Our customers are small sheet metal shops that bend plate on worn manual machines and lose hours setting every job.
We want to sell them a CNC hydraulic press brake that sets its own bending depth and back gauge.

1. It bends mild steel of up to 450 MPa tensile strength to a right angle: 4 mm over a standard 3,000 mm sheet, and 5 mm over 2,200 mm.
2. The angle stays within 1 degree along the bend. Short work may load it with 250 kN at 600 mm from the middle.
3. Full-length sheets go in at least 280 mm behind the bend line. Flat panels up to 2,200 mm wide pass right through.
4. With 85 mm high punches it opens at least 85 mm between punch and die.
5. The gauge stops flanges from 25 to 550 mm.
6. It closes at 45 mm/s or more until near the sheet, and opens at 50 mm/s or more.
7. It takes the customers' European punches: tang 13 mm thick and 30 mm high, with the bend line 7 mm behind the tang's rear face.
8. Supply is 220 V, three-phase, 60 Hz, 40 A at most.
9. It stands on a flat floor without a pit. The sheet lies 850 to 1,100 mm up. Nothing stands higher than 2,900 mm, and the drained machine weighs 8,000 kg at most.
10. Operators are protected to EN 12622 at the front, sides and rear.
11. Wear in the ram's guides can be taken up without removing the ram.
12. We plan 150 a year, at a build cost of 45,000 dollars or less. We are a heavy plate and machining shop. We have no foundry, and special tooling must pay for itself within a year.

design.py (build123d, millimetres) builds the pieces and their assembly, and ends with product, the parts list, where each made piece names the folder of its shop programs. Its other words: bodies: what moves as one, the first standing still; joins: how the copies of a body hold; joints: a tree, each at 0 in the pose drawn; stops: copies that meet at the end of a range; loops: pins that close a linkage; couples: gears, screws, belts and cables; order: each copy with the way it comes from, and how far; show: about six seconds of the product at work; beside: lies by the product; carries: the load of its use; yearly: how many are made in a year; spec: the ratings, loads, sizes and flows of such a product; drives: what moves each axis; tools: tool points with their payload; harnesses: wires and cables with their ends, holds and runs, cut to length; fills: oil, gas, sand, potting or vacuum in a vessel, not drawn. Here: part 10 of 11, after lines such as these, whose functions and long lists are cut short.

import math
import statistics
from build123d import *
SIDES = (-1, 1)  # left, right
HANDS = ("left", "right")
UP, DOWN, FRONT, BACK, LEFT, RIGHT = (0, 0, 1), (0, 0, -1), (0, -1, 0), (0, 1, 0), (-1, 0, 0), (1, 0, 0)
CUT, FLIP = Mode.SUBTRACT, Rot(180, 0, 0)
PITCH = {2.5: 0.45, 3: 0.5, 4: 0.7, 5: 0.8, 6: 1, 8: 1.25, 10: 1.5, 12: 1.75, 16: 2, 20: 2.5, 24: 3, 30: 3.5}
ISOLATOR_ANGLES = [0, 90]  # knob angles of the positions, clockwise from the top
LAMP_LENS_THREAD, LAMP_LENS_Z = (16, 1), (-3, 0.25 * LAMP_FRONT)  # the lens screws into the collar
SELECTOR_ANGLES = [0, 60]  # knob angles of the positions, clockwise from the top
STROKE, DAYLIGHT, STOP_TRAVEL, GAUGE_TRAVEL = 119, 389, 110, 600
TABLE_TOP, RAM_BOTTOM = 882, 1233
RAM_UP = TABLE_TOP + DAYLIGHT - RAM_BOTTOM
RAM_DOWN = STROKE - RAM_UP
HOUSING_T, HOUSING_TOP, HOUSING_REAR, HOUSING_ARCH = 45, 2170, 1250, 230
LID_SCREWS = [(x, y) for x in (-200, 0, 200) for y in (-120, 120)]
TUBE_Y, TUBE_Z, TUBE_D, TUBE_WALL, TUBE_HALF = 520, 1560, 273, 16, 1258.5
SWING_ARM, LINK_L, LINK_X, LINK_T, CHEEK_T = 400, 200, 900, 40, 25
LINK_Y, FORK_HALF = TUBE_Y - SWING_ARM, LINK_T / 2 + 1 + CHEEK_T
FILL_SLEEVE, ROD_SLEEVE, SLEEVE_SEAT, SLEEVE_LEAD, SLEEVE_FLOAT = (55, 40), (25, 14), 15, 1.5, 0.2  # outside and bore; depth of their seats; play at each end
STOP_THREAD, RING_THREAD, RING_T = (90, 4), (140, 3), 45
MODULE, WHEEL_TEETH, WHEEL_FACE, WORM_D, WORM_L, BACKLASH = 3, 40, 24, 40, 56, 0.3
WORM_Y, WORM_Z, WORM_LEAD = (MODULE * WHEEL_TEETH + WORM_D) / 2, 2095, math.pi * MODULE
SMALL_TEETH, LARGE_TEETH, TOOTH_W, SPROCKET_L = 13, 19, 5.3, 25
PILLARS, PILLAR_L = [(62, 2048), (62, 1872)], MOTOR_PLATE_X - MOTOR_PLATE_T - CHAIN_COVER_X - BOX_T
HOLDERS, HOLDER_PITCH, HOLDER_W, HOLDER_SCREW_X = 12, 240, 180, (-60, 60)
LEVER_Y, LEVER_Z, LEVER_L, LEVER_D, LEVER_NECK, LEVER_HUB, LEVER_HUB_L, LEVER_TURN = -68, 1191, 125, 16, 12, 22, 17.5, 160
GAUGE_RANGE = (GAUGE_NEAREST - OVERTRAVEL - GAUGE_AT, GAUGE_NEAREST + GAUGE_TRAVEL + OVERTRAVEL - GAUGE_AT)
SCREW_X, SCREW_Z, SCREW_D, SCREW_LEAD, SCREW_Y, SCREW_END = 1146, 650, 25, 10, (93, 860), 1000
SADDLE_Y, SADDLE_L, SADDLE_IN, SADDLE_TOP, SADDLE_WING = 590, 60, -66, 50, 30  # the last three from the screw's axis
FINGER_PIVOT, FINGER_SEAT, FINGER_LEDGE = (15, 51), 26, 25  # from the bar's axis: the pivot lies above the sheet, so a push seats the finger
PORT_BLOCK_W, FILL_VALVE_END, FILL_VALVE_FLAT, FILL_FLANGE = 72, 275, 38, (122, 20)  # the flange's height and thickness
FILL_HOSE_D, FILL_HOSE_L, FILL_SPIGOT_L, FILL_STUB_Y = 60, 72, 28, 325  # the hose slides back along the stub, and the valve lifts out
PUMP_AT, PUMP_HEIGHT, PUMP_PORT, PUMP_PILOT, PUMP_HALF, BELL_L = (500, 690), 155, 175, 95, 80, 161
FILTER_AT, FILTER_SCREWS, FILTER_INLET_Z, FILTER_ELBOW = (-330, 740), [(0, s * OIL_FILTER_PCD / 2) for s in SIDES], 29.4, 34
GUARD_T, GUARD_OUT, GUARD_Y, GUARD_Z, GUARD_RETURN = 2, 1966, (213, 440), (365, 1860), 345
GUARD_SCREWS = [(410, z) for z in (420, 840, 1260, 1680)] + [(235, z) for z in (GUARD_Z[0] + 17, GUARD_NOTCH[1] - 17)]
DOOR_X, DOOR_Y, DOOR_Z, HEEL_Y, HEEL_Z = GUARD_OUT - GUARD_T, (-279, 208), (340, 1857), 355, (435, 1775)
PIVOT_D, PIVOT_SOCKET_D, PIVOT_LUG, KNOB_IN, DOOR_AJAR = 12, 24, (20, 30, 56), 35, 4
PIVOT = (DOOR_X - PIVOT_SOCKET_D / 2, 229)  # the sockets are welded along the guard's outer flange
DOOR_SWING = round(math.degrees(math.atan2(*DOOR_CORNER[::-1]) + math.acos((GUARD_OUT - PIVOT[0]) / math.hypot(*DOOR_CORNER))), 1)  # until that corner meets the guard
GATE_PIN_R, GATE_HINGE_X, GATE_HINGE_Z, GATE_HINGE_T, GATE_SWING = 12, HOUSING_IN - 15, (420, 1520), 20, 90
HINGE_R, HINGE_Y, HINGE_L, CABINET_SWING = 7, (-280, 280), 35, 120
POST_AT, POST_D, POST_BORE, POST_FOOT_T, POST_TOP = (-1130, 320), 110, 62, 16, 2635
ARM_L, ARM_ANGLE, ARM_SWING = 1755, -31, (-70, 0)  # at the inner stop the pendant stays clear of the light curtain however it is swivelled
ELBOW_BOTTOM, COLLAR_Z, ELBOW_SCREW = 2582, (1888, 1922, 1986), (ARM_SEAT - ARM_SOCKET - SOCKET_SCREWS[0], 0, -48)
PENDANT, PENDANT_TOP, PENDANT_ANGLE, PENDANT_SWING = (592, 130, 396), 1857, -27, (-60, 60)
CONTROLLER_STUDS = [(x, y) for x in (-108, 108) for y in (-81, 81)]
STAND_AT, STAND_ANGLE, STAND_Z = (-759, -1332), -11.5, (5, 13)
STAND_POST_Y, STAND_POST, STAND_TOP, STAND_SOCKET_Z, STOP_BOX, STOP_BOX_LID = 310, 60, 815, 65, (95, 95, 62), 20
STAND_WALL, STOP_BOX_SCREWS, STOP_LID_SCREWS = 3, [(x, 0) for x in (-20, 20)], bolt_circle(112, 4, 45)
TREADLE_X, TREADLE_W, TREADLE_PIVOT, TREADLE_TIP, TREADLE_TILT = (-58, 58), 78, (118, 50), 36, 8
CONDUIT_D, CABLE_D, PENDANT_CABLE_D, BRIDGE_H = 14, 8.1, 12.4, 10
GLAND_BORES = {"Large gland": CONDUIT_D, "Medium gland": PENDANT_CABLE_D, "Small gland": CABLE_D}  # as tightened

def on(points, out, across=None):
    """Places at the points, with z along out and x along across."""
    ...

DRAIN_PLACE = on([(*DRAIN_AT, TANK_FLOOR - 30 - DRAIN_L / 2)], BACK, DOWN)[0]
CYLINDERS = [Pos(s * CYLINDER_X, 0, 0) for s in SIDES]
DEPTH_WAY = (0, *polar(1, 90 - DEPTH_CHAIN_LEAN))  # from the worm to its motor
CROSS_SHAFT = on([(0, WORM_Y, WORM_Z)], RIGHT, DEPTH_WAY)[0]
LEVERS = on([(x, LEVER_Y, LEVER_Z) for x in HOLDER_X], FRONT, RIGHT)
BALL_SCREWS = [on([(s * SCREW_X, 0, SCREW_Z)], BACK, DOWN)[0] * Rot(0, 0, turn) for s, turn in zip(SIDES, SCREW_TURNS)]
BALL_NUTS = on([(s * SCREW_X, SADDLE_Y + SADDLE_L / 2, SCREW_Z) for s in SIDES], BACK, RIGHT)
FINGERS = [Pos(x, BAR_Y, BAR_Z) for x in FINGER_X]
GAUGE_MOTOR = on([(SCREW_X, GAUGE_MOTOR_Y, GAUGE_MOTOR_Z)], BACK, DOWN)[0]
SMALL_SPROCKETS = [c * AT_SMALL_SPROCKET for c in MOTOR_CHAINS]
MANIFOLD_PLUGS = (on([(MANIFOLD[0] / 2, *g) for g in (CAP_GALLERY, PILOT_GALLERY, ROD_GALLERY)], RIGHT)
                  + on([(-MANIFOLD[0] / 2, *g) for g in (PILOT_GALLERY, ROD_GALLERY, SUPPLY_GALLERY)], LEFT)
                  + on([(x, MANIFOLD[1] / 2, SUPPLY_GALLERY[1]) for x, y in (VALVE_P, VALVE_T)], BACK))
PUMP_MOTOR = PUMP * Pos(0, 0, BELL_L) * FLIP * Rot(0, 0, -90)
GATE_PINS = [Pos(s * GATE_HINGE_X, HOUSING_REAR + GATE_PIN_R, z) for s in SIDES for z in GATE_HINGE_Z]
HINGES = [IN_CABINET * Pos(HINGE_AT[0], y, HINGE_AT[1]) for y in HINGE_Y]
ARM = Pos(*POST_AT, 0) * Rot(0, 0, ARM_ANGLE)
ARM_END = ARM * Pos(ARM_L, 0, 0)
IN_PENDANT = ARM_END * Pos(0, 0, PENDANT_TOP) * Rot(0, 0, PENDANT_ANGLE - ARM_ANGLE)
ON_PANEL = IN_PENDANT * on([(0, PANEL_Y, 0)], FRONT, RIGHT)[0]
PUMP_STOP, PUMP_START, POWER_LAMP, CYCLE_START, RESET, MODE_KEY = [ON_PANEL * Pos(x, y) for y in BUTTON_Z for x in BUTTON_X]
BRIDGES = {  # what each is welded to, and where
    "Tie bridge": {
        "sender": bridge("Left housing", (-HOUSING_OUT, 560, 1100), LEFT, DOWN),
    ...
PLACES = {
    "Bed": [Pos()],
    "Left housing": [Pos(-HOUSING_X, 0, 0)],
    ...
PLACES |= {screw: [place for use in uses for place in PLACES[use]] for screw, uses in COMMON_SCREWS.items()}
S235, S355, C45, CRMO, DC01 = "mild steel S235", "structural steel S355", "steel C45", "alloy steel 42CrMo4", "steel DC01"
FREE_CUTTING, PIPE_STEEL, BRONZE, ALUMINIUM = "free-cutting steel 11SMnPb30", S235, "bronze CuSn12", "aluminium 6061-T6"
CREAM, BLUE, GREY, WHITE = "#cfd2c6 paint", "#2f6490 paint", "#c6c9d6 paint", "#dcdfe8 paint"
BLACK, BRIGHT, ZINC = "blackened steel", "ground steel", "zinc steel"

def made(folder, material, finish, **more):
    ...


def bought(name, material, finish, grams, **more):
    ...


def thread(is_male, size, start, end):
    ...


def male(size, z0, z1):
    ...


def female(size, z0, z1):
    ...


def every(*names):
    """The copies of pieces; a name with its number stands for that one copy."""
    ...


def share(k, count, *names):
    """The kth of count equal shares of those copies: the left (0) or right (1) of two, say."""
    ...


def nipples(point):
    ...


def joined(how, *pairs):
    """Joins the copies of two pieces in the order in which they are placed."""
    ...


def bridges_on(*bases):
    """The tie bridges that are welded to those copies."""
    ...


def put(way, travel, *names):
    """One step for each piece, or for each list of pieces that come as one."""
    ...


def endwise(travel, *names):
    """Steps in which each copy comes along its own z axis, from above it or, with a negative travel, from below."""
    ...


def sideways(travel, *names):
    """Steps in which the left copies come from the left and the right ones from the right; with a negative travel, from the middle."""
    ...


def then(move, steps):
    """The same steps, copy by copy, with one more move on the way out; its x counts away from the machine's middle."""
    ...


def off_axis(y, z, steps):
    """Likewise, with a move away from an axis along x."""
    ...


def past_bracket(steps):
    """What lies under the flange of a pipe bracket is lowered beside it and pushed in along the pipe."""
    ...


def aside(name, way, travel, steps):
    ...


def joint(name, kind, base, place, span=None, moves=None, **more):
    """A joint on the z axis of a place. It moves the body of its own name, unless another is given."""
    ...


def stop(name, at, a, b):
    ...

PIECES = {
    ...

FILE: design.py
    "Pendant back screw": {"bought": "TAPPING 4.2x9.5"},
    "Pendant handle": made("pendant_handle", ALUMINIUM, "#d8343c paint"),
    "Handle bend": made("handle_bend", ALUMINIUM, "#d8343c paint"),
    "Controller": bought("two-axis press brake controller, 24 V 20 W", "ABS", "#2c3240 plastic", 1100,
        threads=[thread(True, 4, (x, y, 0), (x, y, -10)) for x, y in CONTROLLER_STUDS]),
    "Controller screen": bought("two-axis press brake controller, 24 V 20 W", "glass", "#6f8a88 plastic", 45),
    "Controller nut": {"bought": "ISO4032 M4"},
    "Push button": bought("industrial push button 22 mm, momentary, flush, 1 NO + 1 NC", "pa66", "black plastic", 12,
        threads=[thread(True, (22, 1.5), (0, 0, -1), (0, 0, -14))]),
    "Red button": bought("industrial push button 22 mm, momentary, flush, 1 NO + 1 NC", "pc", "red plastic", 2.5),
    "Green button": bought("industrial push button 22 mm, momentary, flush, 1 NO + 1 NC", "pc", "green plastic", 2.5),
    "Amber button": bought("industrial push button 22 mm, momentary, flush, 1 NO + 1 NC", "pc", "#f0a020 plastic", 2.5),
    "Push button nut": bought("industrial push button 22 mm, momentary, flush, 1 NO + 1 NC", "pa66", "grey plastic", 3,
        threads=[thread(False, (22, 1.5), (0, 0, -2), (0, 0, -7))]),
    "Push button contacts": bought("industrial push button 22 mm, momentary, flush, 1 NO + 1 NC", "pa66", "grey plastic", 30),
    "Power lamp": bought("signal lamp 22 mm, LED, 24 V AC/DC, white, screw terminals", "pa6", "black plastic", 11.3,
        threads=[thread(True, (22, 1.5), (0, 0, 0), (0, 0, -27.3)), female(LAMP_LENS_THREAD, *LAMP_LENS_Z)]),
    "Power lamp lens": bought("signal lamp 22 mm, LED, 24 V AC/DC, white, screw terminals", "pc", "white plastic", 3.6,
        threads=[male(LAMP_LENS_THREAD, *LAMP_LENS_Z)]),
    "Power lamp nut": bought("signal lamp 22 mm, LED, 24 V AC/DC, white, screw terminals", "pa6", "black plastic", 2.0,
        threads=[thread(False, (22, 1.5), (0, 0, -2), (0, 0, -7))]),
    "Power lamp terminals": bought("signal lamp 22 mm, LED, 24 V AC/DC, white, screw terminals", "zinc steel", "zinc steel", 2.4),
    "Key switch": bought("panel key switch 22 mm, 3 positions, maintained, 2 NO", "pa6", "black plastic", 12, threads=[thread(True, (22, 1.5), (0, 0, -2), (0, 0, -16))]),
    "Key switch nut": bought("panel key switch 22 mm, 3 positions, maintained, 2 NO", "pa6", "grey plastic", 2.5,
        threads=[thread(False, (22, 1.5), (0, 0, -2), (0, 0, -6.87))]),
    "Key switch lock": bought("panel key switch 22 mm, 3 positions, maintained, 2 NO", "zinc alloy", "chrome", 24),
    "Key switch contacts": bought("panel key switch 22 mm, 3 positions, maintained, 2 NO", "pa6", "grey plastic", 31),
    "Selector plate": bought("rotary cam switch 16 A, 2 positions 0-1, 2-pole, plate 48 x 48", "abs", "black plastic", 9),
    "Selector": bought("rotary cam switch 16 A, 2 positions 0-1, 2-pole, plate 48 x 48", "pa6", "black plastic", 46,
        threads=[thread(False, (4, 0.7), (-18, -18, -2), (-18, -18, -14)), thread(False, (4, 0.7), (-18, 18, -2), (-18, 18, -14)),
        thread(False, (4, 0.7), (18, -18, -2), (18, -18, -14)), thread(False, (4, 0.7), (18, 18, -2), (18, 18, -14))]),
    "Selector knob": bought("rotary cam switch 16 A, 2 positions 0-1, 2-pole, plate 48 x 48", "pa6", "black plastic", 8),
    "Emergency stop": bought("emergency stop button 22 mm, 40 mm head, twist release, 2 NC", "pa6", "black plastic", 14,
        threads=[thread(True, (22, 1.5), (0, 0, -13), (0, 0, -0.5))]),
    "Emergency stop head": bought("emergency stop button 22 mm, 40 mm head, twist release, 2 NC", "pa6", "red plastic", 14),
    "Emergency stop nut": bought("emergency stop button 22 mm, 40 mm head, twist release, 2 NC", "pa6", "grey plastic", 4,
        threads=[thread(False, (22, 1.5), (0, 0, -8.12), (0, 0, -2.02))]),
    "Emergency stop contacts": bought("emergency stop button 22 mm, 40 mm head, twist release, 2 NC", "pa6", "grey plastic", 28),
    "Emergency stop disc": bought("self-adhesive yellow disc 60 for an emergency stop", "PVC", "yellow plastic", 2),
    "Stand base": made("stand_base", S235, CREAM),
    "Stand foot": bought("glide foot 24 x 5 with stud M8", "PA6", "grey plastic", 9, threads=[male(8, STAND_Z[0], STAND_Z[1] + 6)]),
    "Stand post": made("stand_post", S235, CREAM, threads=[thread(False, (16, 1.5), (0, STAND_POST / 2, STAND_SOCKET_Z), (0, STAND_POST / 2 - 3, STAND_SOCKET_Z))]),
    "Stand cap": made("stand_cap", S235, CREAM),
    "Stop box": bought("push button box 95 x 95, base", "ABS", "#b4b8c0 plastic", 85,
        threads=[thread(False, 4, (x, y, STOP_BOX[2] - STOP_BOX_LID), (x, y, STOP_BOX[2] - STOP_BOX_LID - 14)) for x, y in STOP_LID_SCREWS]),
    "Stop box lid": bought("push button box 95 x 95, lid with one 22 mm hole", "ABS", "#b4b8c0 plastic", 45),
    "Stop lid screw": {"bought": "ISO4762 M4x25"},
    "Foot switch": bought("double foot switch with hood, spring return, 2 x (1 NO + 1 NC)", "aluminium", "#a0a2a9 paint", 2900),
    "Treadle": bought("double foot switch with hood, spring return, 2 x (1 NO + 1 NC)", "aluminium", "aluminium", 180),
    "Foot switch screw": {"bought": "ISO7380 M6x20"},
    "Tie bridge": made("tie_bridge", DC01, CREAM),
    "Guard tie bridge": made("tie_bridge", DC01, BLUE),
    "Cabinet tie bridge": made("tie_bridge", DC01, CREAM),
    "Pendant tie bridge": made("tie_bridge", DC01, WHITE),
    "Lip clip": bought("P-clip 14 mm", "PA6", "black plastic", 2),
    "Lip clip nut": {"bought": "ISO4032 M6"},
    "Grommet": bought("grommet 22 for a 32 mm hole", "rubber EPDM", "black rubber", 6),
    "Large gland": bought("cable gland M20 x 1.5, cable 10 to 14 mm", "PA6", "black plastic", 12, threads=[male((20, 1.5), 0, -9)]),
    "Medium gland": bought("cable gland M20 x 1.5, cable 8 to 13 mm", "PA6", "black plastic", 12, threads=[male((20, 1.5), 0, -9)]),
    "Small gland": bought("cable gland M20 x 1.5, cable 6 to 12 mm", "PA6", "black plastic", 12, threads=[male((20, 1.5), 0, -9)]),
    "Cable gland nut": bought("gland lock nut M20 x 1.5", "PA6", "black plastic", 2, threads=[female((20, 1.5), 0, 5)]),
    "Stand grommet": bought("grommet 8 for a 12 mm hole", "rubber EPDM", "black rubber", 1),
    "Stand socket": bought("panel socket M12, 8 pins, thread M16 x 1.5, leads 1 m", "brass", "nickel", 20, threads=[male((16, 1.5), 0, -10)]),
    "M4x8 button screw": {"bought": "ISO7380 M4x8"},
    "M5x12 button screw": {"bought": "ISO7380 M5x12"},
    "M6x8 set screw": {"bought": "ISO4026 M6x8"},
    "M8x16 set screw": {"bought": "ISO4026 M8x16"},
    "M6x12 cap screw": {"bought": "ISO4762 M6x12"},
    "M6x20 cap screw": {"bought": "ISO4762 M6x20"},
    "M6x25 cap screw": {"bought": "ISO4762 M6x25"},
    "M6x40 cap screw": {"bought": "ISO4762 M6x40"},
    "M8x16 cap screw": {"bought": "ISO4762 M8x16"},
    "M8x20 cap screw": {"bought": "ISO4762 M8x20"},
    "M10x30 cap screw": {"bought": "ISO4762 M10x30"},
    "M10x50 cap screw": {"bought": "ISO4762 M10x50"},
    "M12x30 cap screw": {"bought": "ISO4762 M12x30"},
    "M12x35 cap screw": {"bought": "ISO4762 M12x35"},
    "M16x50 cap screw": {"bought": "ISO4762 M16x50"},
    "M16x90 cap screw": {"bought": "ISO4762 M16x90"},
    "M16x120 cap screw": {"bought": "ISO4762 M16x120"},
    "4x28 spring pin": bought("spring pin ISO 8752 4 x 28", "spring steel", BLACK, 2),
}

MOTOR_RPM, AXIS_TORQUE, PUMP_RPM, PUMP_TORQUE = 1650, 2.1, 1750, 41  # 60 Hz; N m
CHAIN_RATIO = LARGE_TEETH / SMALL_TEETH
STOP_FEED, GAUGE_FEED = STOP_THREAD[1] / WHEEL_TEETH / CHAIN_RATIO, SCREW_LEAD / CHAIN_RATIO  # mm a turn of the motor
STOP_THRUST, GAUGE_THRUST = [round(2000 * math.pi * AXIS_TORQUE * efficiency / feed, -2) for feed, efficiency in ((STOP_FEED, 0.04), (GAUGE_FEED, 0.8))]
DOOR_RANGE = (-DOOR_AJAR, DOOR_SWING - DOOR_AJAR)
RAM_CLEATS = [*every("Cover cleat")[:8], *every("Cover screw")[:16]]
PANEL_OUT, ALONG_ARM = list(Plane(ON_PANEL).z_dir), list(Plane(ARM).x_dir)
STOP_BUTTON = ["Emergency stop", "Emergency stop head", "Emergency stop nut", "Emergency stop contacts"]
PANEL_UNITS = ["Controller", "Controller screen", "Controller nut", "Push button", "Red button", "Green button", "Amber button", "Push button nut", "Push button contacts",
               "Power lamp", "Power lamp lens", "Power lamp nut", "Power lamp terminals", "Key switch", "Key switch nut", "Key switch contacts",
               "Selector plate", "Selector", *share(1, 2, "Cam switch screw")]

SENSOR_COPIES, HOLDING_COUPLINGS = ["Limit sensor-1", "Mute sensor-1", "Limit sensor-2", "Limit sensor-3"], every("Pipe coupling")[-2:]
HOLDING_PLUGS = every("Manifold plug")[-2:]
LUG_CHEEKS, DOUBLERS = ("Lug head cheek", "Lug tip cheek"), ("Throat doubler", "Outer doubler")
BODIES = {
    "frame": ["Bed-1"],
    "ram": every("Ram", "Cylinder cover", "Cover plug-1", "Cover plug-2", "Cross cover", *RAM_CLEATS, "Lifting pin-1", "Lifting pin-2", "Guide way", "Way bolt", "Ram lug", *LUG_CHEEKS, "Lug bolt",
                 "Eccentric pin", *every("Pin screw")[2:], "Piston", "Piston seal", "Piston guide ring", "Rod seat", "Front rod keeper", "Rear rod keeper",
                 "Rod keeper bolt", "Stop ring", "Stop key", "Sensor flag", "Flag screw", "Holder body", "Holder wedge", "Wedge screw", "Holder clamp", "Clamp screw",
                 "Ring lock screw", "Holder jaw", "Jaw screw", "Jaw spring", "Lever stop pin", "Punch"),
    "torque tube": every("Torque tube", "Tube end", "Tube bush", "Swing arm", "Link pin", "Pin screw-1", "Pin screw-2"),
    **{f"{hand} link": share(k, 2, "Link", "Link bush") for k, hand in enumerate(HANDS)},
    **{f"{hand} stop nut": share(k, 2, "Stop nut") for k, hand in enumerate(HANDS)},
    **{f"{hand} stop screw": share(k, 2, "Stop screw", "Wheel key", "Worm wheel", "Thrust bearing") for k, hand in enumerate(HANDS)},
    "worm shaft": every("Cross shaft", "Worm", "Worm bearing inner", *every("Shaft key")[:5], "Coupling flange", "Coupling set screw", "Coupling screw",
                        "Large sprocket-1", "Sprocket set screw-1", "Encoder shaft-1", "Encoder set screw-1"),
    "depth motor": ["Axis motor shaft-1", "Small sprocket-1", "Sprocket set screw-5"],
    "back gauge": every("Gauge beam", "Beam sleeve", "Gauge saddle", "Gauge carriage", "Carriage screw", "Ball nut", "Ball nut screw", "Gauge post", "Post nut", "Bar block",
                        *nipples("gauge"), "Bar set screw", "Finger bar", "Finger holder", "Finger holder screw", "Finger pivot"),
    "left ball screw": ["Ball screw-1", "Fixed support bearing-1", "Free support bearing-1", "Bearing lock nut-1", "Shaft key-6", "Large sprocket-3",
                        "Sprocket set screw-3", "Encoder shaft-2", "Encoder set screw-2"],
    "right ball screw": ["Ball screw-2", "Fixed support bearing-2", "Free support bearing-2", "Bearing lock nut-2", "Shaft key-7", "Shaft key-8", "Large sprocket-2",
                         "Large sprocket-4", "Sprocket set screw-2", "Sprocket set screw-4"],
    "gauge motor": ["Brake motor shaft-1", "Small sprocket-2", "Sprocket set screw-6"],
    **{f"{hand} finger": share(k, 2, "Gauge finger") for k, hand in enumerate(HANDS)},
    "pump": every("Pump motor shaft", "Jaw coupling", "Pump shaft"),
    **{f"clamp lever {k + 1}": share(k, HOLDERS, "Lever screw", "Clamp lever") for k in range(HOLDERS)},
    **{f"{hand} door": share(k, 2, "Door skin", "Door stile", "Door rail", "Door rib", "Pivot lug", "Pivot bolt", "Pivot knob", "Curtain tab", "Curtain screw",
                             "Door striker") + share(k, 4, "Door magnet") + bridges_on(*share(k, 2, "Door stile", "Door rib")) + share(k + 2, 8, "Door switch screw") + every(*curtain)
       for k, (hand, curtain) in enumerate(zip(HANDS, (("Curtain sender", "Sender window"), ("Curtain receiver", "Receiver window"))))},
    **{f"{hand} gate": share(k, 2, "Rear guard", "Gate rail", "Gate pin", "Gate retainer", "Gate handle") + share(k + 2, 4, "Door magnet")
       + share(k + 6, 8, "Door switch screw") for k, hand in enumerate(HANDS)},
    "cabinet door": every("Cabinet door", "Hinge barrel", "Cabinet seal", "Cabinet lock", "Cabinet lock nut", "Cabinet fan", "Isolator plate", "Isolator",
                          *share(0, 2, "Cam switch screw"), "Earth stud-2", "Earth nut-2", *bridges_on("Cabinet door")),
    "isolator": ["Isolator knob-1"],
    "selector": ["Selector knob-1"],
    "mode key": ["Key switch lock-1"],
    "drain valve": ["Drain valve handle-1"],
    "cabinet lock": ["Cabinet lock cam-1"],
    "arm": every("Arm knuckle", "Arm spindle", "Arm tube", "Arm elbow", "Drop tube", "Swivel collar", "Arm screw", "Elbow screw", *every("Swivel screw")[:4]),
    "pendant": every("Pendant neck", "Swivel pin", "Neck plate", "Neck screw", "Pendant side", "Pendant rail", "Pendant end", "Pendant cap", "Cover plug-3", "Pendant panel", "Pendant back",
                     "Pendant back screw", "Pendant handle", "Handle bend", "Handle screw", "Pendant tie bridge", *PANEL_UNITS) + share(0, 2, *STOP_BUTTON, "Emergency stop disc"),
    "up pedal": ["Treadle-1"],
    "down pedal": ["Treadle-2"],
}

JOINS = [
    *joined("weld", ("Bed", "Left housing"), ("Bed", "Right housing"), ("Bed", "Front foot"), ("Gusset", "Bed"), ("Gusset", "Front foot"), ("Tank", "Tank top"), ("Tank baffle", "Tank"),
            ("Fill stub", "Tank"), ("Relief drop pipe", "Tank top"), ("Drain nipple", "Tank"), ("Left head plate", "Left housing"), ("Right head plate", "Right housing"),
            *[(copy, housing) for k, housing in enumerate(("Left housing", "Right housing"))
              for copy in share(k, 2, *DOUBLERS, "Front foot", "Rear foot") + ["Rear tie", "Tank", "Tank top"]],
            *[(copy, other) for k, hand in enumerate(HANDS) for copy in share(k, 2, *DOUBLERS) for other in ("Bed", f"{hand.title()} head plate")]),
    *joined("weld", ("Tube end", "Torque tube"), ("Swing arm", "Torque tube"), *[(cheek, "Ram lug") for cheek in LUG_CHEEKS], ("Bar block", "Gauge beam"), ("Beam sleeve", "Gauge beam"),
            ("Chain cover end", "Chain cover"), ("Chain cover wall", "Chain cover"), ("Chain cover end", "Chain cover wall"), ("Gauge box wall", "Gauge box"),
            ("Pilot clamp pad", "Pipe bracket"), ("Rod clamp pad", "Pipe bracket"),
            *[(cleat, "Ram" if cleat in RAM_CLEATS else "Left housing") for cleat in every("Cover cleat")]),
    *joined("weld", *[(copy, f"{hand.title()} guard") for k, hand in enumerate(HANDS) for copy in share(k, 2, "Guard floor", "Guard roof", "Lower socket", "Upper socket")],
            ("Guard lip", "Guard roof"), ("Lower socket", "Guard floor"), ("Upper socket", "Guard roof")),
    *joined("weld", ("Gate rail", "Rear guard"), ("Gate pin", "Rear guard"), ("Gate handle", "Rear guard"), ("Gate bracket", "Rear tie"),
            *[(hinge, f"{hand.title()} housing") for k, hand in enumerate(HANDS) for hinge in share(k, 2, "Gate hinge")]),
    *joined("weld", ("Door stile", "Door skin"), ("Door rail", "Door skin"), ("Door rail", "Door stile"), ("Door rib", "Door skin"), ("Pivot lug", "Door skin"),
            ("Door striker", "Door skin"), ("Curtain tab", "Door stile"), ("Hinge block", "Cabinet"), ("Lock keeper", "Cabinet"), ("Hinge barrel", "Cabinet door")),
    *joined("weld", ("Arm post", "Post foot"), *[(f"Pendant rail-{k}", "Pendant side") for k in (1, 2)], ("Pendant end", "Pendant side"),
            ("Pendant panel", "Pendant side"), ("Neck plate", "Pendant rail-1"), ("Stand post", "Stand base"), ("Stand cap", "Stand post")),
    *joined("press", ("Bed plug", "Bed"), ("Cover plug-1", "Cylinder cover-1"), ("Cover plug-2", "Cylinder cover-2"), ("Tube bush", "Tube end"), ("Link bush", "Link"), ("Stop key", "Piston"),
            ("Worm box bush", "Worm box"), ("Worm bearing inner", "Worm"), ("Hanger bush", "Shaft hanger"), ("Clamp lever", "Lever screw"), ("Lever stop pin", "Holder jaw"),
            ("Free support bearing", "Ball screw"), ("Hinge pin", "Hinge block"), ("Cover plug-3", "Pendant rail-2"), ("Rod seal", "Gland"), ("Gland O-ring", "Gland"),
            ("Stem seal-1", "Left barrel"), ("Stem seal-2", "Right barrel"), ("Fill hose", "Fill valve")),  # seals are sprung into grooves; a hose slides on its stub until the clips are tight
    *joined("glue", ("Handle bend", "Pendant handle")),
    *joined("clamp", *[(f"Hose clip-{k + 1}", f"Fill hose-{k % 2 + 1}") for k in range(4)]),
    *joined("crimp", *[(pipe, end) for pipe, ends in (  # a union nut swages a cutting ring into the pipe, and can be undone
        ("Left cap pipe", ("Pipe coupling-1", "Pipe coupling-5")), ("Right cap pipe", ("Pipe coupling-2", "Pipe coupling-6")),
        ("Left rod pipe", ("Pipe coupling-3", "Pipe coupling-10")), ("Right rod pipe", ("Pipe coupling-4", "Pipe coupling-11")),
        ("Left pilot pipe", ("Pilot coupling-1", "Pilot coupling-3")), ("Right pilot pipe", ("Pilot coupling-2", "Pilot coupling-4")),
        ("Pressure pipe", ("Pipe coupling-7", "Pipe coupling-8")), ("Gauge pipe", ("Pilot coupling-5", "Pilot coupling-6")),
        ("Sensing pipe", ("Sensing elbow", "Pilot coupling-7")), ("Return pipe", ("Return coupling", "Return elbow")), ("Case drain pipe", ("Pipe coupling-9", "Tank coupling"))) for end in ends]),
    *joined("snap", ("Key switch contacts", "Key switch"), ("Cabinet fan", "Cabinet door"), *[(device, f"DIN rail-{k + 1}") for k, row in enumerate((
        ("Pump breaker", "Control breaker", "Pump contactor", "Axis contactor"), ("Terminal strip-1", "Earth block"), ("Terminal strip-2",))) for device in row]),
    *joined("snap", ("Power supply", "Short DIN rail"), *[(relay, "Short DIN rail" if k < 2 else "DIN rail-1") for k, relay in enumerate(every("Safety relay"))], ("Duct lid", "Duct"), ("Side duct lid", "Side duct")),
    *joined("glue", ("Cabinet seal", "Cabinet door"), ("Pendant cap-1", "Pendant end-2"), ("Pendant cap-2", "Pendant end-3"),
            ("Emergency stop disc-1", "Pendant panel"), ("Emergency stop disc-2", "Stop box lid")),
    *joined("weld", *[(copy, base) for piece, bridges in BRIDGES.items() for copy, (base, place) in zip(every(piece), bridges.values())]),
    *joined("press", ("Arm bush", "Arm post"), ("Arm stop pin", "Arm post"), ("Arm spindle", "Arm knuckle"), ("Swivel pin", "Pendant neck"),
            *zip(every("Gate retainer"), every("Gate pin")[1::2])),
    *joined("press", *zip(every("Grommet"), ["Left guard"] * 2 + ["Right guard"] * 2), ("Stand grommet", "Stand post"),
            ("Earth stud-1", "Cabinet"), ("Earth stud-2", "Cabinet door"), ("Pressure knob", "Pressure valve")),  # the studs are clinched; the knob turns with the valve's stem
    *joined("clamp", ("Holder jaw", "Punch")),  # drawn shut; with its lever open a jaw rocks 1.3 clear, and the punch hangs on its lip
    *joined("rests", ("Die", "Die rail"), ("Die chain-1", "Die screw-1"), ("Die chain-2", "Die screw-2")),
]

# Crowning and holder wedges, die screws, finger holders, beam height, gibs, eccentric pins, chain take-ups and push buttons are drawn as set, without a joint
JOINTS = [
    joint("ram", "slide", "frame", Pos(0, 0, RAM_BOTTOM), (-RAM_DOWN, RAM_UP)),
    joint("torque tube", "hinge", "frame", *on([(0, TUBE_Y, TUBE_Z)], RIGHT)),
    *[joint(f"{hand} link", "hinge", "torque tube", *on([(s * LINK_X, LINK_Y, TUBE_Z)], RIGHT)) for hand, s in zip(HANDS, SIDES)],
    joint("depth stop", "slide", "frame", PLACES["Stop nut"][0], (0, STOP_TRAVEL), "left stop nut", after={"ram": RAM_UP}),  # each nut's key lies in its piston
    joint("right stop nut", "slide", "frame", PLACES["Stop nut"][1], (0, STOP_TRAVEL), after={"ram": RAM_UP}),
    *[joint(f"{hand} stop screw", "hinge", "frame", c * Pos(0, 0, WORM_Z)) for hand, c in zip(HANDS, CYLINDERS)],
    joint("worm shaft", "hinge", "frame", CROSS_SHAFT),
    joint("depth motor", "hinge", "frame", SMALL_SPROCKETS[0]),
    joint("back gauge", "slide", "frame", *on([(0, SADDLE_Y, SCREW_Z)], BACK), GAUGE_RANGE),
    *[joint(f"{hand} ball screw", "hinge", "frame", nut) for hand, nut in zip(HANDS, BALL_NUTS)],
    joint("gauge motor", "hinge", "frame", GAUGE_MOTOR),
    *[joint(f"{hand} finger", "hinge", "back gauge", f * Pos(0, *FINGER_PIVOT) * Rot(0, -90, 0), (0, 90), holds_by="hand") for hand, f in zip(HANDS, FINGERS)],
    joint("pump", "hinge", "frame", PUMP_MOTOR),
    *[joint(f"clamp lever {k + 1}", "screw", "ram", lever, (0, LEVER_TURN), pitch=PITCH[12]) for k, lever in enumerate(LEVERS)],
    *[joint(f"{hand} door", "hinge", "frame", *on([(s * PIVOT[0], PIVOT[1], HEEL_Z[0])], (0, 0, s)), DOOR_RANGE) for hand, s in zip(HANDS, SIDES)],
    joint("left gate", "hinge", "frame", GATE_PINS[0], (0, GATE_SWING)),
    joint("right gate", "hinge", "frame", GATE_PINS[2] * FLIP, (0, GATE_SWING)),
    joint("cabinet door", "hinge", "frame", *on([HINGES[0].position], DOWN), (0, CABINET_SWING)),
    joint("cabinet lock", "hinge", "cabinet door", PLACES["Cabinet lock"][0], (-90, 0)),
    joint("arm", "hinge", "frame", ARM * Pos(0, 0, POST_TOP), ARM_SWING),
    joint("pendant", "hinge", "arm", ARM_END * Pos(0, 0, COLLAR_Z[0]), PENDANT_SWING),
    joint("isolator", "hinge", "cabinet door", PLACES["Isolator"][0] * FLIP, ISOLATOR_ANGLES),
    joint("selector", "hinge", "pendant", PLACES["Selector"][0] * FLIP, SELECTOR_ANGLES),
    joint("mode key", "hinge", "pendant", MODE_KEY, (-45, 45)),
    joint("drain valve", "hinge", "frame", DRAIN_PLACE, (0, 90), holds_by=["Drain valve handle-1", "Drain valve-1"]),
    *[joint(name, "hinge", "frame", p * Rot(0, 90, 0), (0, TREADLE_TILT), holds_by=[copy, "Foot switch-1"])
      for name, copy, p in zip(("up pedal", "down pedal"), every("Treadle"), PLACES["Treadle"])],
]

STOPS = [
    stop("ram", RAM_UP, "Piston-1", "Left barrel-1"), stop("ram", -RAM_DOWN, "Stop ring-1", "Stop nut-1"),
    *[stop(name, at, f"Stop nut-{k + 1}", f"{other}-{k + 1}") for k, name in enumerate(("depth stop", "right stop nut")) for at, other in ((0, "Piston"), (STOP_TRAVEL, "Stop screw"))],
    *[stop("back gauge", at, "Gauge saddle-1", f"Gauge buffer-{k + 1}") for k, at in enumerate(GAUGE_RANGE)],
    *[stop(f"{hand} finger", at, f"Gauge finger-{k + 1}", f"Finger holder-{k + 1}") for k, hand in enumerate(HANDS) for at in (0, 90)],
    *[stop(f"clamp lever {k + 1}", at, f"Lever screw-{k + 1}", f"{other}-{k + 1}") for k in range(HOLDERS) for at, other in ((0, "Holder body"), (LEVER_TURN, "Lever stop pin"))],
    *[stop(f"{hand} door", at, f"Door skin-{k + 1}", f"{hand.title()} guard-1") for k, hand in enumerate(HANDS) for at in DOOR_RANGE],
    *[stop(f"{hand} door", DOOR_RANGE[0], f"Door striker-{k + 1}", f"Door catch-{k + 1}") for k, hand in enumerate(HANDS)],
    *[stop(f"{hand} gate", at, f"Rear guard-{k + 1}", other) for k, hand in enumerate(HANDS) for at, other in ((0, "Gate bracket-1"), (GATE_SWING, f"Gate hinge-{2 * k + 1}"))],
    *[stop(f"{hand} gate", 0, f"Rear guard-{k + 1}", f"Door catch-{k + 3}") for k, hand in enumerate(HANDS)],
    stop("cabinet door", 0, "Cabinet seal-1", "Cabinet-1"), stop("cabinet door", CABINET_SWING, "Cabinet door-1", "Hinge block-1"),
    *[stop("arm", at, "Arm knuckle-1", "Arm stop pin-1") for at in ARM_SWING],
    *[stop("pendant", at, *every(f"Swivel pin-{k}", "Swivel screw-3")) for at, k in zip(PENDANT_SWING, (2, 1))],
]


def cylinder_steps(k):
    def own(*names):
        return [share(k, 2, name) for name in names]

    def sprung_in(*names):
        return [{"put": copies, "in_place": "opened"} for copies in own(*names)]

    hand = HANDS[k]
    return aside(f"{hand} cylinder", FRONT, 450, [
        *put(UP, 10, f"{hand.title()} barrel"), *sprung_in("Stem seal"),
        *aside(f"{hand} piston", DOWN, 300, [*put(UP, 260, *own("Piston", "Stop key", "Stop nut", "Stop ring")), *put(LEFT, 30, *own("Ring lock screw")),
                                             *sprung_in("Piston seal", "Piston guide ring")]),
        *aside(f"{hand} gland", DOWN, 200, [*put(UP, 10, *own("Gland")), *sprung_in("Rod wiper", "Rod seal", "Rod guide ring", "Gland O-ring")]),
        *put(DOWN, 60, *own("Gland screw")), *put(UP, 460, *own("Thrust washer", "Stop screw")), *put(RIGHT, 20, *own("Wheel key")), *put(UP, 90, *own("Worm wheel")),
        *put(UP, 70, share(k, 2, "Thrust bearing", "Thrust bearing race"), *own("Bearing shim")),
        *aside(f"{hand} worm box", UP, 145, put(UP, 40, *own("Worm box", "Worm box bush"))), *put(UP, 140, *own("Worm box screw"), nipples("worm")[k]),
        {"put": share(k, 2, "Worm"), "from": [SIDES[k], 0, 0], "travel": 290, "lead": WORM_LEAD, "at": [0, WORM_Y, WORM_Z]},
        *[step for n, way in ((2 * k + 1, LEFT), (2 * k + 2, RIGHT)) for step in put(way, 80, [f"Worm bearing inner-{n}", f"Worm bearing outer-{n}"])],
        *endwise(70, *own("Bearing cap", "Bearing cap screw")),
        *[step for name in ("Fill sleeve", "Rod sleeve") for step in aside(f"{hand} {name.lower()}", BACK, 30, [*put(UP, 10, *own(name)), *sprung_in(f"{name} O-ring")])]])


def cylinder_valve_steps(k):
    def own(*names):
        return share(k, 2, *names)

    group, slid_back = f"{HANDS[k]} holding block", {copy: [0, FILL_STUB_Y - FILL_VALVE_END, 0] for copy in own("Fill hose") + every("Hose clip")[k::2]}
    return [{"put": own("Fill valve"), "path": [[0, SLEEVE_SEAT + 2, 0], [0, 0, 320]], "aside": slid_back},
            *then((-150, 0, 0), put(BACK, 50, own("Fill valve bolt"))),
            {"group": group, "steps": endwise(45, *own("Holding block", "Holding valve", "Rod relief valve"), HOLDING_PLUGS[k], HOLDING_COUPLINGS[k])},
            {"put": [f"@{group}"], "path": [[0, 30, 0], [-SIDES[k] * 200, 0, 0], [0, -25, 0], [0, 0, -300]]}, *put(BACK, 135, own("Holding block bolt"))]


def gauge_screw_steps(k):
    def own(*names):
        return share(k, 2, *names)

    return aside(f"{HANDS[k]} gauge screw", (-SIDES[k], 0, 1), 60, [
        *put(UP, 10, own("Ball screw", "Ball nut")), *put(FRONT, 520, own("Gauge saddle")), *put(BACK, 40, own("Ball nut screw")),
        *put(FRONT, 40, own("Free support", "Free support bearing")), *put(BACK, 150, own("Fixed support", "Fixed support bearing"), own("Bearing lock nut"))])


def sensor_steps(bracket, *numbers):
    return aside(f"sensors on {bracket.lower()}", RIGHT, 70, [
        *put(RIGHT, 70, bracket, *[SENSOR_COPIES[k - 1] for k in numbers]), *put(LEFT, 15, *[f"Sensor nut-{k}" for k in numbers])])


def guard_steps(k):
    def own(*names):
        return [share(k, 2, name) for name in names]

    hand, inward, outward = HANDS[k], (-SIDES[k], 0, 0), (SIDES[k], 0, 0)
    guard, curtain = f"{hand.title()} guard", (["Curtain sender", "Sender window"], ["Curtain receiver", "Receiver window"])[k]
    door_ties = bridges_on(*share(k, 2, "Door stile", "Door rib"))
    return [*aside(guard.lower(), outward, 300, [*put(FRONT, 260, guard, *own("Guard floor", "Guard roof", "Guard lip", "Upper socket")), *put(UP, 60, *own("Lower socket")),
                                                 *endwise(20, bridges_on(guard)), *put(inward, 40, *share(k, 4, "Door switch", "Door catch")),
                                                 *put(outward, 20, share(k, 8, "Door switch screw"), share(k, 4, "Door catch screw"))]),
            *[{"put": [screw], "path": [[260 * SIDES[k], 0, 0], [0, 0, sum(GUARD_Z) / 2 - z], [0, -230, 0]]}
              for screw, (y, z) in zip(every("Guard screw")[k * len(GUARD_SCREWS):], GUARD_SCREWS)],
            *aside(f"{hand} door", FRONT, 200, [*put(inward, 60, *own("Door skin", "Door stile", "Door rail", "Door rib", "Pivot lug", "Door striker"), door_ties, share(k, 4, "Door magnet")),
                                                *put(FRONT, 20, *own("Curtain tab")), *put(BACK, 40, curtain), *endwise(30, *own("Curtain screw"), share(k + 2, 8, "Door switch screw"))]),
            *then((-230, 0, 0), endwise(90, *own("Pivot bolt"))), *endwise(30, *own("Pivot knob"))]


def gate_steps(k):
    steps = [*put(FRONT, 30, *share(k, 2, "Rear guard", "Gate rail"), share(k + 2, 4, "Door magnet")),
             *put(BACK, 30, share(k, 2, "Gate pin"), share(k, 2, "Gate handle"), share(k + 6, 8, "Door switch screw"))]
    swung = {"at": list(GATE_PINS[2 * k].position), "axis": [0, 0, -SIDES[k]], "angle": GATE_SWING - 10}
    return [{"group": f"{HANDS[k]} gate", "steps": steps}, {"put": [f"@{HANDS[k]} gate"], "turn": swung, "path": [[0, 0, 40], [-SIDES[k] * 40, 0, 0], [0, 100, 0]]},
            *endwise(30, share(k, 2, "Gate retainer"))]


ORDER = [
    # Frame
    *put(UP, 200, "Front foot", "Rear foot", "Levelling screw", "Bed", "Gusset"), *put(LEFT, 200, "Left housing"), *put(RIGHT, 200, "Right housing"), *put(BACK, 300, "Rear tie"),
    *sideways(-100, "Throat doubler"), *sideways(200, "Outer doubler"), *put(FRONT, 100, "Left head plate", "Right head plate"), *put(UP, 330, "Tank", "Tank baffle"),
    *aside("tank top", UP, 330, put(DOWN, 20, "Tank top", "Relief drop pipe")), *put(FRONT, 110, "Fill stub"),
    *put(DOWN, 60, "Drain nipple", ["Drain valve", "Drain valve handle"]), *put(BACK, 40, "Sight glass"), *put(UP, 40, "Lid gasket", "Tank lid", every("Lid screw")[:len(LID_SCREWS)], "Breather"),
    *endwise(20, "Tie bridge"), *put(FRONT, 30, "Bed plug"),
    # Torque tube
    *aside("torque tube", BACK, 1250, [*put(UP, 10, "Torque tube"), *put(LEFT, 450, "Swing arm-2", "Swing arm-1"), *put(RIGHT, 450, "Swing arm-3", "Swing arm-4"),
                                       *sideways(100, "Tube end", "Tube bush")]),
    *put(BACK, 800, "Tube shim"), *sideways(150, "Trunnion"), *endwise(50, "Trunnion screw", nipples("trunnion")),
    # Back gauge
    *put(RIGHT, 100, "Left shelf"), *put(LEFT, 100, "Right shelf"), *endwise(45, "Shelf bolt"), *put(UP, 40, ["Gauge rail", "Gauge carriage"], "Gauge buffer", "Gauge stop screw"),
    *[{"put": [copy for copy, p in zip(every("Rail screw"), PLACES["Rail screw"]) if (p.position.Y - SADDLE_Y) * s > 0], "from": list(UP), "travel": 40,
       "aside": {copy: [0, -s * 100, 0] for copy in every("Gauge carriage")}} for s in SIDES],
    *gauge_screw_steps(0), *gauge_screw_steps(1), *then((0, 0, 250), endwise(20, nipples("gauge")[:4])), *endwise(20, nipples("gauge")[4:]),
    *put(UP, 70, "Support screw", "Carriage screw", "Gauge post"), *put(UP, 130, share(0, 2, "Post nut")),
    *aside("gauge beam", UP, 130, [*put(BACK, 40, "Gauge beam", "Bar block"), *sideways(165, "Beam sleeve"), *put(UP, 90, "Finger holder", "Gauge finger"), *put(LEFT, 2500, "Finger bar"),
                                   *put(BACK, 90, "Bar set screw", "Finger holder screw"), *put(RIGHT, 65, "Finger pivot")]),
    *put(UP, 40, share(1, 2, "Post nut")), *put(Plane(BALL_SCREWS[0]).x_dir, 15, "Shaft key-6"), *put(DOWN, 15, every("Shaft key")[6:]),
    *put(BACK, 100, "Large sprocket-3", "Large sprocket-4", "Large sprocket-2"),
    *endwise(30, ["Sprocket set screw-2", "Sprocket set screw-3", "Sprocket set screw-4"]),
    *aside("gauge motor", LEFT, 220, [*put(FRONT, 50, "Motor bracket", ["Brake motor", "Brake motor shaft"]), *put(BACK, 40, "Small sprocket-2"),
                                      *endwise(15, "Sprocket set screw-6"), *put(BACK, 30, share(1, 2, "Axis motor screw"))]),
    *put(LEFT, 35, share(1, 2, "Motor plate screw")),
    {"put": ["Cross chain-1", "Motor chain-2"], "in_place": "wound"},  # laid round the sprockets and closed with a connecting link
    *put(BACK, 70, "Drive guard pillar", "Drive guard"), *put(BACK, 25, every("Chain cover screw")[len(PILLARS):]), *put(UP, 110, "Chain guard"), *put(UP, 25, "Chain guard screw"),
    {"put": every("Chain shoe"), "path": [[0, 25, 0], [0, 0, -90]]}, *put(FRONT, 40, "Shoe screw"), *put(BACK, 20, "Shoe washer", "Shoe nut"),
    *put(BACK, 60, "Encoder bracket", share(1, 2, "Encoder", "Encoder shaft")), *endwise(20, "Encoder bracket screw", "Encoder set screw-2"),
    *then((-60, 0, 0), endwise(10, share(1, 2, "Encoder screw"))),
    *sensor_steps("Sensor tab-1", 3), *sensor_steps("Sensor tab-2", 4), *put(RIGHT, 30, "Sensor tab screw"),
    *then((0, 1200, 0), put(UP, 8, "Screw roof")), *then((-400, 0, -20), endwise(90, every("Guard screw")[2 * len(GUARD_SCREWS):])),
    # Cylinders
    *[step for k, hand in enumerate(HANDS) for step in aside(f"{hand} fill hose", FRONT, 40, put(FRONT, 80, f"Fill hose-{k + 1}", f"Hose clip-{k + 3}", f"Hose clip-{k + 1}"))],
    *cylinder_steps(0), *cylinder_steps(1), *put(BACK, 110, "Cylinder bolt"), *cylinder_valve_steps(0), *cylinder_valve_steps(1),
    # Ram
    *put(FRONT, 30, "Guide gib"), *put(BACK, 80, "Gib screw", "Gib nut", nipples("gib")), *put(BACK, 20, nipples("guide")),

    *put(DOWN, 30, "Rod seat"),  # grease holds them under the rods
    *aside("ram", FRONT, 400, [
        *put(BACK, 110, "Ram", "Guide way", "Way bolt"),
        *[step for k, hand in enumerate(HANDS) for step in aside(f"{hand} lug", BACK, 110, put(BACK, 30, *share(k, 2, "Ram lug", *LUG_CHEEKS)))],
        *put(BACK, 110, "Lug bolt", "Sensor flag", "Flag screw"),
        *[step for k in range(4) for step in aside(f"guide keeper {k + 1}", (0, 0, SIDES[k % 2]), 260, [
            *put(UP, 10, f"Guide keeper-{k + 1}"), *endwise(25, f"Keeper plug-{k + 1}", *[share(k + n, 8, name) for n in (4, 0) for name in ("Guide liner", "Liner screw")])])]]),
    *then((0, 0, -350), put(BACK, 20, "Rear rod keeper")), *put(FRONT, 150, "Front rod keeper", "Rod keeper bolt"), *put(BACK, 100, "Keeper bolt"),
    *[step for k, hand in enumerate(HANDS) for step in aside(f"{hand} link", DOWN, 320, put(LEFT, 50, share(k, 2, "Link"), share(k, 2, "Link bush")))],
    *sideways(-110, "Link pin", "Eccentric pin"), *endwise(55, "Pin screw"),
    # Hydraulics
    *put(UP, 20, "Drain O-ring-1"),
    *aside("manifold", UP, 200, [*put(UP, 10, "Manifold"), *endwise(45, every("Manifold plug")[:len(MANIFOLD_PLUGS)], "Counterbalance valve", "Descent valve", "Check valve", "Relief valve", "Sensing elbow")]),
    *put(UP, 220, "Manifold bolt", "Return filter"), *endwise(30, every("Lid screw")[-len(FILTER_SCREWS):], "Return elbow"),
    *aside("pump unit", UP, 320, [*put(LEFT, 170, ["Pump motor", "Pump motor shaft"], "Jaw coupling", "Bell housing", ["Pump", "Pump shaft"]),
                                  *off_axis(PUMP_AT[1], HOUSING_TOP + PUMP_HEIGHT, endwise(32, share(0, 2, "Pump motor bolt"))), *endwise(45, "Pump bolt", "Suction pipe"),
                                  *put(DOWN, 190, "Suction cover", "Suction gasket", "Suction strainer")]),
    *put(UP, 30, share(1, 2, "Pump motor bolt"), every("Lid screw")[len(LID_SCREWS):-len(FILTER_SCREWS)]), *put(LEFT, 30, "Drain O-ring-2", "Gauge block"), *put(LEFT, 180, "Gauge block bolt"),
    *endwise(45, every("Manifold plug")[len(MANIFOLD_PLUGS):-len(HOLDING_PLUGS)], ["Pressure gauge", "Pressure gauge face"], ["Pressure valve", "Pressure knob"],
             every("Pipe coupling")[:-2], "Pilot coupling", "Return coupling", "Tank coupling"),
    *put(UP, 20, share(0, 2, "Small pipe clamp")[2:], share(0, 2, "Twin pipe clamp")),
    *[{"put": [f"{hand.title()} rod pipe-1"], "path": [[0, 0, 30], [-s * 55, 0, 0], [0, 0, 700]]} for hand, s in zip(HANDS, SIDES)],
    *put(UP, 400, "Sensing pipe", "Left pilot pipe", "Right pilot pipe", "Left cap pipe", "Right cap pipe", "Pressure pipe", "Return pipe", "Gauge pipe", "Case drain pipe"),
    *put(UP, 45, share(1, 2, "Twin pipe clamp"), "Twin clamp screw"),
    *then((0, 0, 400), put(FRONT, 65, every("Small pipe clamp")[:2])), *put(FRONT, 30, share(0, 2, "Large pipe clamp")),
    *[step for k, hand in enumerate(HANDS) for step in (
        {"group": f"{hand} pipe bracket", "steps": put(BACK, 20, *share(k, 2, "Pipe bracket", "Pilot clamp pad", "Rod clamp pad"))},
        {"put": [f"@{hand} pipe bracket"], "path": [[0, -45, 0], [0, 0, 400]]})],
    *endwise(25, "Pipe bracket screw"), *past_bracket(endwise(25, share(1, 2, "Large pipe clamp", "Small pipe clamp")) + endwise(46, "Pipe clamp screw")),
    *put(UP, 130, share(0, 2, "Valve O-ring"), "Approach throttle", share(1, 2, "Valve O-ring"), ["Main valve", "Main valve solenoids"], "Main valve screw"),
    # Drive of the depth stops
    *put(DEPTH_WAY, 15, ["Shaft key-1", "Shaft key-2", "Shaft key-5"]), *put(RIGHT, 50, "Coupling flange-1"), *put(LEFT, 50, "Coupling flange-4"),
    *then((0, 80, 0), endwise(12, ["Coupling set screw-1", "Coupling set screw-4"])),
    *aside("cross shaft", UP, 150, [*put(LEFT, 40, "Shaft hanger", "Hanger bush"), *put(RIGHT, 900, "Cross shaft"), *put(DEPTH_WAY, 15, ["Shaft key-3", "Shaft key-4"]),
                                    *put(LEFT, 50, "Coupling flange-2"), *put(RIGHT, 50, "Coupling flange-3"), *endwise(20, ["Coupling set screw-2", "Coupling set screw-3"])]),
    *put(UP, 60, "Hanger screw"), *then((0, 45, -25), endwise(30, "Coupling screw-3")),
    *off_axis(WORM_Y, WORM_Z, endwise(30, [screw for screw in every("Coupling screw") if screw != "Coupling screw-3"])),
    *put(LEFT, 70, "Motor plate", share(0, 2, "Motor plate screw")), *put(RIGHT, 50, ["Axis motor", "Axis motor shaft"]),
    *put(LEFT, 50, "Large sprocket-1", "Small sprocket-1"), *endwise(25, ["Sprocket set screw-1", "Sprocket set screw-5"]), *put(LEFT, 30, share(0, 2, "Axis motor screw"), "Cover pillar"),
    {"put": ["Motor chain-1"], "in_place": "wound"},  # laid round the sprockets and closed with a connecting link
    *sensor_steps("Sensor plate-1", 1, 2), *put(RIGHT, 70, "Sensor plate screw", share(0, 2, "Encoder", "Encoder shaft")),
    *then((0, 60, 0), endwise(10, share(0, 2, "Encoder screw"))), *endwise(40, "Encoder set screw-1"),
    # Table and die
    *put(UP, 70, "Table", "Table bolt", "Crown wedge", "Die rail"), *put(FRONT, 70, "Crown dial", "Crown screw", "Jack screw"),
    *put(RIGHT, 20, "Table end plate-1"), *put(LEFT, 20, "Table end plate-2"), *endwise(30, "End plate screw"), *put(FRONT, 200, "Die"),
    *put(UP, 140, "Die pad", "End die bracket", "Middle die bracket"), *endwise(60, "Die bracket screw", "Die screw", "Die set screw", "Lifting pin"),
    {"put": every("Die chain"), "in_place": "wound"},  # slung round their pins
    # Holders and punches
    *[step for k in range(HOLDERS) for step in aside(f"holder {k + 1}", DOWN, 60, [
        *put(UP, 60, share(k, HOLDERS, "Holder body"), share(k, HOLDERS, "Holder wedge")),
        *put(FRONT, 45, *[share(k, HOLDERS, name) for name in ("Wedge screw", "Jaw spring")]),
        *aside(f"jaw {k + 1}", FRONT, 45, [*put(FRONT, 45, *share(k, HOLDERS, "Holder jaw", "Lever screw")), *put(BACK, 45, share(k, HOLDERS, "Lever stop pin"))]),
        *put(FRONT, 45, share(k, HOLDERS, "Jaw screw")), *put(RIGHT, 30, share(k, HOLDERS, "Clamp lever"))])],
    *put(FRONT, 55, "Holder clamp", "Clamp screw"), *put(LEFT, 1600, "Punch-2", "Punch-1"), *put(RIGHT, 1600, "Punch-3", "Punch-4"),
    # Covers
    *put(FRONT, 35, every("Cover cleat")[:8]), *put(LEFT, 35, every("Cover cleat")[8:]), *put(FRONT, 110, "Cylinder cover", "Cross cover", every("Cover plug")[:2]),
    *aside("gauge box", LEFT, 240, put(BACK, 10, "Gauge box", "Gauge box wall")),
    *then((0, -150, 0), endwise(20, every("Cover screw")[:16])), *then((250, 0, 0), endwise(14, every("Cover screw")[16:])),
    *aside("chain cover", LEFT, 200, [*put(UP, 10, "Chain cover", "Chain cover end-2"), *put(DOWN, 10, "Chain cover end-1"), *put(BACK, 10, "Chain cover wall")]),
    *put(LEFT, 30, every("Chain cover screw")[:len(PILLARS)]),
    # Cabinet
    *put(LEFT, 260, "Cabinet", "Plate spacer"), *endwise(30, *GLAND_BORES), *then((220, 0, 0), endwise(15, "Cable gland nut")),
    *aside("mounting plate", LEFT, 260, put(
        LEFT, 30, "Mounting plate", "DIN rail", "Short DIN rail", "Duct", "Side duct", "DIN rail screw", "Pump breaker", "Control breaker", "Pump contactor",
        "Axis contactor", "Power supply", "Safety relay", "Terminal strip", "Earth block", "Inverter riser", ["Inverter", "Inverter sink"], "Inverter screw", "Board standoff", "Relay board", "Board screw")),
    *endwise(20, bridges_on("Cabinet")), *put(LEFT, 45, "Cabinet bolt", "Duct lid", "Side duct lid", "Lock keeper"),
    *endwise(-20, "Earth stud-1"), *endwise(20, "Earth nut-1"), *put(BACK, 30, "Hinge block"),
    *aside("cabinet door", LEFT, 120, [*put(RIGHT, 30, "Cabinet door"), *put(BACK, 20, "Hinge barrel"), *put(RIGHT, 30, "Cabinet seal"),
                                       *put(LEFT, 90, "Cabinet fan", "Cabinet lock"), *put(RIGHT, 60, "Cabinet lock nut", "Cabinet lock cam", "Isolator"),
                                       *put(LEFT, 30, "Isolator plate", share(0, 2, "Cam switch screw"), "Isolator knob", "Earth stud-2"), *put(RIGHT, 20, "Earth nut-2", bridges_on("Cabinet door"))]),
    *endwise(-70, "Hinge pin"),
    # Guards
    *guard_steps(0), *guard_steps(1),
    *put(BACK, 40, "Gate hinge"), *put(UP, 40, "Gate bracket"), *put(BACK, 30, share(1, 2, "Door switch"), share(1, 2, "Door catch")),
    *put(FRONT, 20, share(2, 4, "Door switch screw"), share(1, 2, "Door catch screw")), *gate_steps(0), *gate_steps(1),
    # Arm and pendant
    *put(UP, 45, "Post foot", "Arm post", "Post bolt", "Arm stop pin"), *put(UP, 170, *every("Arm bush")),
    *aside("arm", UP, 170, [*put(ALONG_ARM, 70, "Arm knuckle", "Arm tube", "Arm elbow"), *put(DOWN, 70, "Arm spindle", "Drop tube", "Swivel collar"), *endwise(30, "Arm screw", "Elbow screw")]),
    *aside("pendant", DOWN, 45, [
        *put(PANEL_OUT, 10, "Pendant panel"), *endwise(20, "Pendant tie bridge"), *put(UP, 50, "Pendant rail-1"), *put(Plane(IN_PENDANT).x_dir, 320, "Neck plate"), *put(DOWN, 50, "Pendant rail-2"), *put(UP, 430, "Pendant side"),
        *put(DOWN, 20, ["Pendant end-1", "Pendant end-4"], "Cover plug-3"),
        *aside("handle", DOWN, 20, [*put(UP, 10, "Pendant handle"), *put(Plane(IN_PENDANT).x_dir, 40, "Handle bend-1"), *put(-Plane(IN_PENDANT).x_dir, 40, "Handle bend-2")]),
        *put(UP, 35, "Handle screw", ["Pendant end-2", "Pendant end-3"], "Pendant cap", "Pendant neck"),
        *put(UP, 35, "Swivel pin"),
        *then([-150 * v for v in PANEL_OUT], endwise(50, "Neck screw")),
        *put(PANEL_OUT, 70, ["Controller", "Controller screen"], "Emergency stop disc-1", share(0, 2, *STOP_BUTTON[:2]), ["Push button", "Red button", "Green button", "Amber button"],
             ["Power lamp", "Power lamp lens", "Power lamp terminals"], ["Key switch", "Key switch lock"]),
        *endwise(-130, *share(0, 2, *STOP_BUTTON[2:]), "Push button nut", "Push button contacts", "Power lamp nut", "Key switch nut", "Key switch contacts", "Selector"),
        *put(PANEL_OUT, 30, "Selector plate", share(1, 2, "Cam switch screw"), "Selector knob"),
        *endwise(20, "Controller nut")]),
    *endwise(30, "Swivel screw"), *endwise(20, "Pendant back", "Pendant back screw"),
    # Pedal stand
    *aside("pedal stand", UP, 30, [*put(DOWN, 30, "Stand base", "Stand foot"), *put(UP, 30, "Stand post", "Stand cap", ["Foot switch", "Treadle"], "Foot switch screw", "Stop box"),
                                   *endwise(30, "Stand socket", "Stand grommet"), *put(UP, 60, "Stop box screw"),
                                   *aside("stop lid", UP, 60, [*put(UP, 40, "Stop box lid", "Emergency stop disc-2", share(1, 2, *STOP_BUTTON[:2])), *put(DOWN, 40, *share(1, 2, *STOP_BUTTON[2:]))]),
                                   *put(UP, 40, "Stop lid screw")]),
    # What holds the cables
    *endwise(30, "Lip clip", "Lip clip screw", "Lip clip nut", "Grommet"),
]

# Electrics
# Supply 220 V three-phase 60 Hz, 33 A connected and 30 A at one time: from the shop to the lower strip, and on to the padlockable 63 A isolator in the cabinet door (L1..L3 in, T1..T3 out).
#   Pump motor 7.5 kW, 27 A: pump breaker with its overload trip, then the pump contactor, cable 4 x 6.
#   Depth and gauge motors 0.37 kW, 1.9 A: control breaker (F1..F3), inverter and one axis contactor each, screened cables 4 x 1 and 6 x 0.75.
#   Cabinet fans 220 V, 19 W, and the power supply: control breaker.
#   Earth: one wire each from the earth block; its rail, the mounting plate and the cabinet's bolts bond the frame.
#     It also takes the power supply's 0 V, so that an earth fault blows a fuse, and the light curtain's functional earth (FE).
# Supply 24 V dc, 10 A, from the power supply to two fuses on the relay board: 3 A for controls and sensors (+24VF), 6.3 A for the safety relays' contacts (+24VS).
#   Safety relay 1 reads both emergency stops in series (STOP); it feeds the pump contactor (KM1) and relay 2's contact (SAFE1).
#   Safety relay 2 reads the switches of both doors and both rear gates in series (DOOR); it feeds the up solenoid Y1 and the axis contactors KM2 and KM3 (SAFE2).
#   Safety relay 3 reads the light curtain (OSSD), whose floating blanking lets the sheet through. It feeds the descent valve Y3 (0.8 A, CLEAR), and by a second contact
#     the down solenoid with both holding valves, Y2 (2.8 A, PRESS). It closes again only while the switches of all three poppets report them seated (SEAT).
#   Safety relay 4 reads both channels of the mute sensor (CREEP, MUTE) and feeds PRESS alone: from 6 above the die, whatever the sheet, the slow stroke goes on with the curtain broken.
#   The controller's eight outputs work the board's relays: Y1 to Y3, KM2, KM3 and the inverter's FWD, REV and SLOW. A two-way suppressor diode lies across each coil's output.
#   Its inputs: pedals (UP, DOWN), the absolute encoders' data pairs (XA, XB, YA, YB), gauge and ram sensors (XMIN, XMAX, TOP, CREEP), start button and mode key.
#   The selector switches the controller on; the amber button resets the safety relays.
#   The depth stops lock themselves. The gauge motor's spring brake (24 V, 0.8 A) is lifted with its contactor KM3, and holds the gauge once that drops.
#   The pump's red button breaks HOLD; the green one joins it to RUN, and the contactor's own contact keeps it so.

TIES = {name: (copy, place) for piece, bridges in BRIDGES.items() for copy, (name, (base, place)) in zip(every(piece), bridges.items())}
FIELD_NETS = {  # the terminals of each cable on the strips; like nets within a group are bridged
    "Supply": "L1 L2 L3 PE", "Pump motor": "U1 V1 W1 PE", "Depth motor": "U2 V2 W2 PE", "Gauge motor": "U3 V3 W3 PE KM3 0V",
    "Valves": "Y1 0V Y2 0V Y3 0V SEAT3 SEAT4", "Holding valves": "Y2 0V SEAT1 SEAT2 Y2 0V SEAT2 SEAT3",
    "Curtain sender": "+24VF +24VF 0V 0V FE", "Curtain receiver": "+24VF OSSD1 0V OSSD2 FE", "Pedals": "+24VF UP DOWN STOP1B STOP1C STOP2B STOP2C",
    "Gauge sensors": "+24VF XA 0V XB +24VF 0V XMAX +24VF 0V XMIN", "Ram sensors": "+24VF YA 0V YB +24VF 0V TOP +24VF MUTE 0V CREEP DOOR1B DOOR1C DOOR2B DOOR2C",
    "Left door switch": "DOOR1A DOOR1B DOOR2A DOOR2B", "Gate switches": "DOOR1C DOOR1D DOOR2C DOOR2D DOOR1D DOOR1E DOOR2D DOOR2E",
}
WIRE_SIZES = {"L1 L2 L3 T1 T2 T3": ("10 mm2 black", 30), "P1 P2 P3 U1 V1 W1": ("10 mm2 black", 27), "F1 F2 F3": ("1.5 mm2 black", 4),
              "U V W U2 V2 W2 U3 V3 W3": ("1.5 mm2 black", 1.9), "+24V": ("1.5 mm2 red", 5), "0V": ("1 mm2 white", 5),
              "+24VF +24VS SAFE1 SAFE2 CLEAR PRESS": ("0.75 mm2 red", 4.6), "Y1 Y2 Y3 KM3": ("0.75 mm2 blue", 2.8)}
MOTOR_CORES, SIGNAL_CORES = ("brown", "black", "grey", "green-yellow"), ("brown", "white", "blue", "black", "grey", "pink", "violet")
FERRULE_L, POWER_LEVEL, CONTROL_LEVEL, PANEL_LEVEL, TIED_FROM = 5, 18, 45, -90, 500


def end(copy, by, place, **more):
    """A cable's end at a place whose z axis points the way out."""
    return {"on": copy, "by": by, "at": list(place.position), "out": list(Plane(place).z_dir), "row": list(Plane(place).x_dir), **more}


def spot(frame, point):
    return list((frame * Pos(*point)).position)


def clamps(copy, frame, points, out):
    """Ferrules in the terminals at these points of a frame."""
    middle = sum((Vector(*p) for p in points), Vector()) / len(points)
    return end(copy, "ferrule", frame * on([middle], out)[0], pins={str(n): spot(frame, p) for n, p in enumerate(points, 1)})


def tie(name, d):
    copy, place = TIES[name]
    return {"tie": copy, "at": spot(place, (0, 0, BRIDGE_H + d / 2)), "along": list(Plane(place).x_dir)}
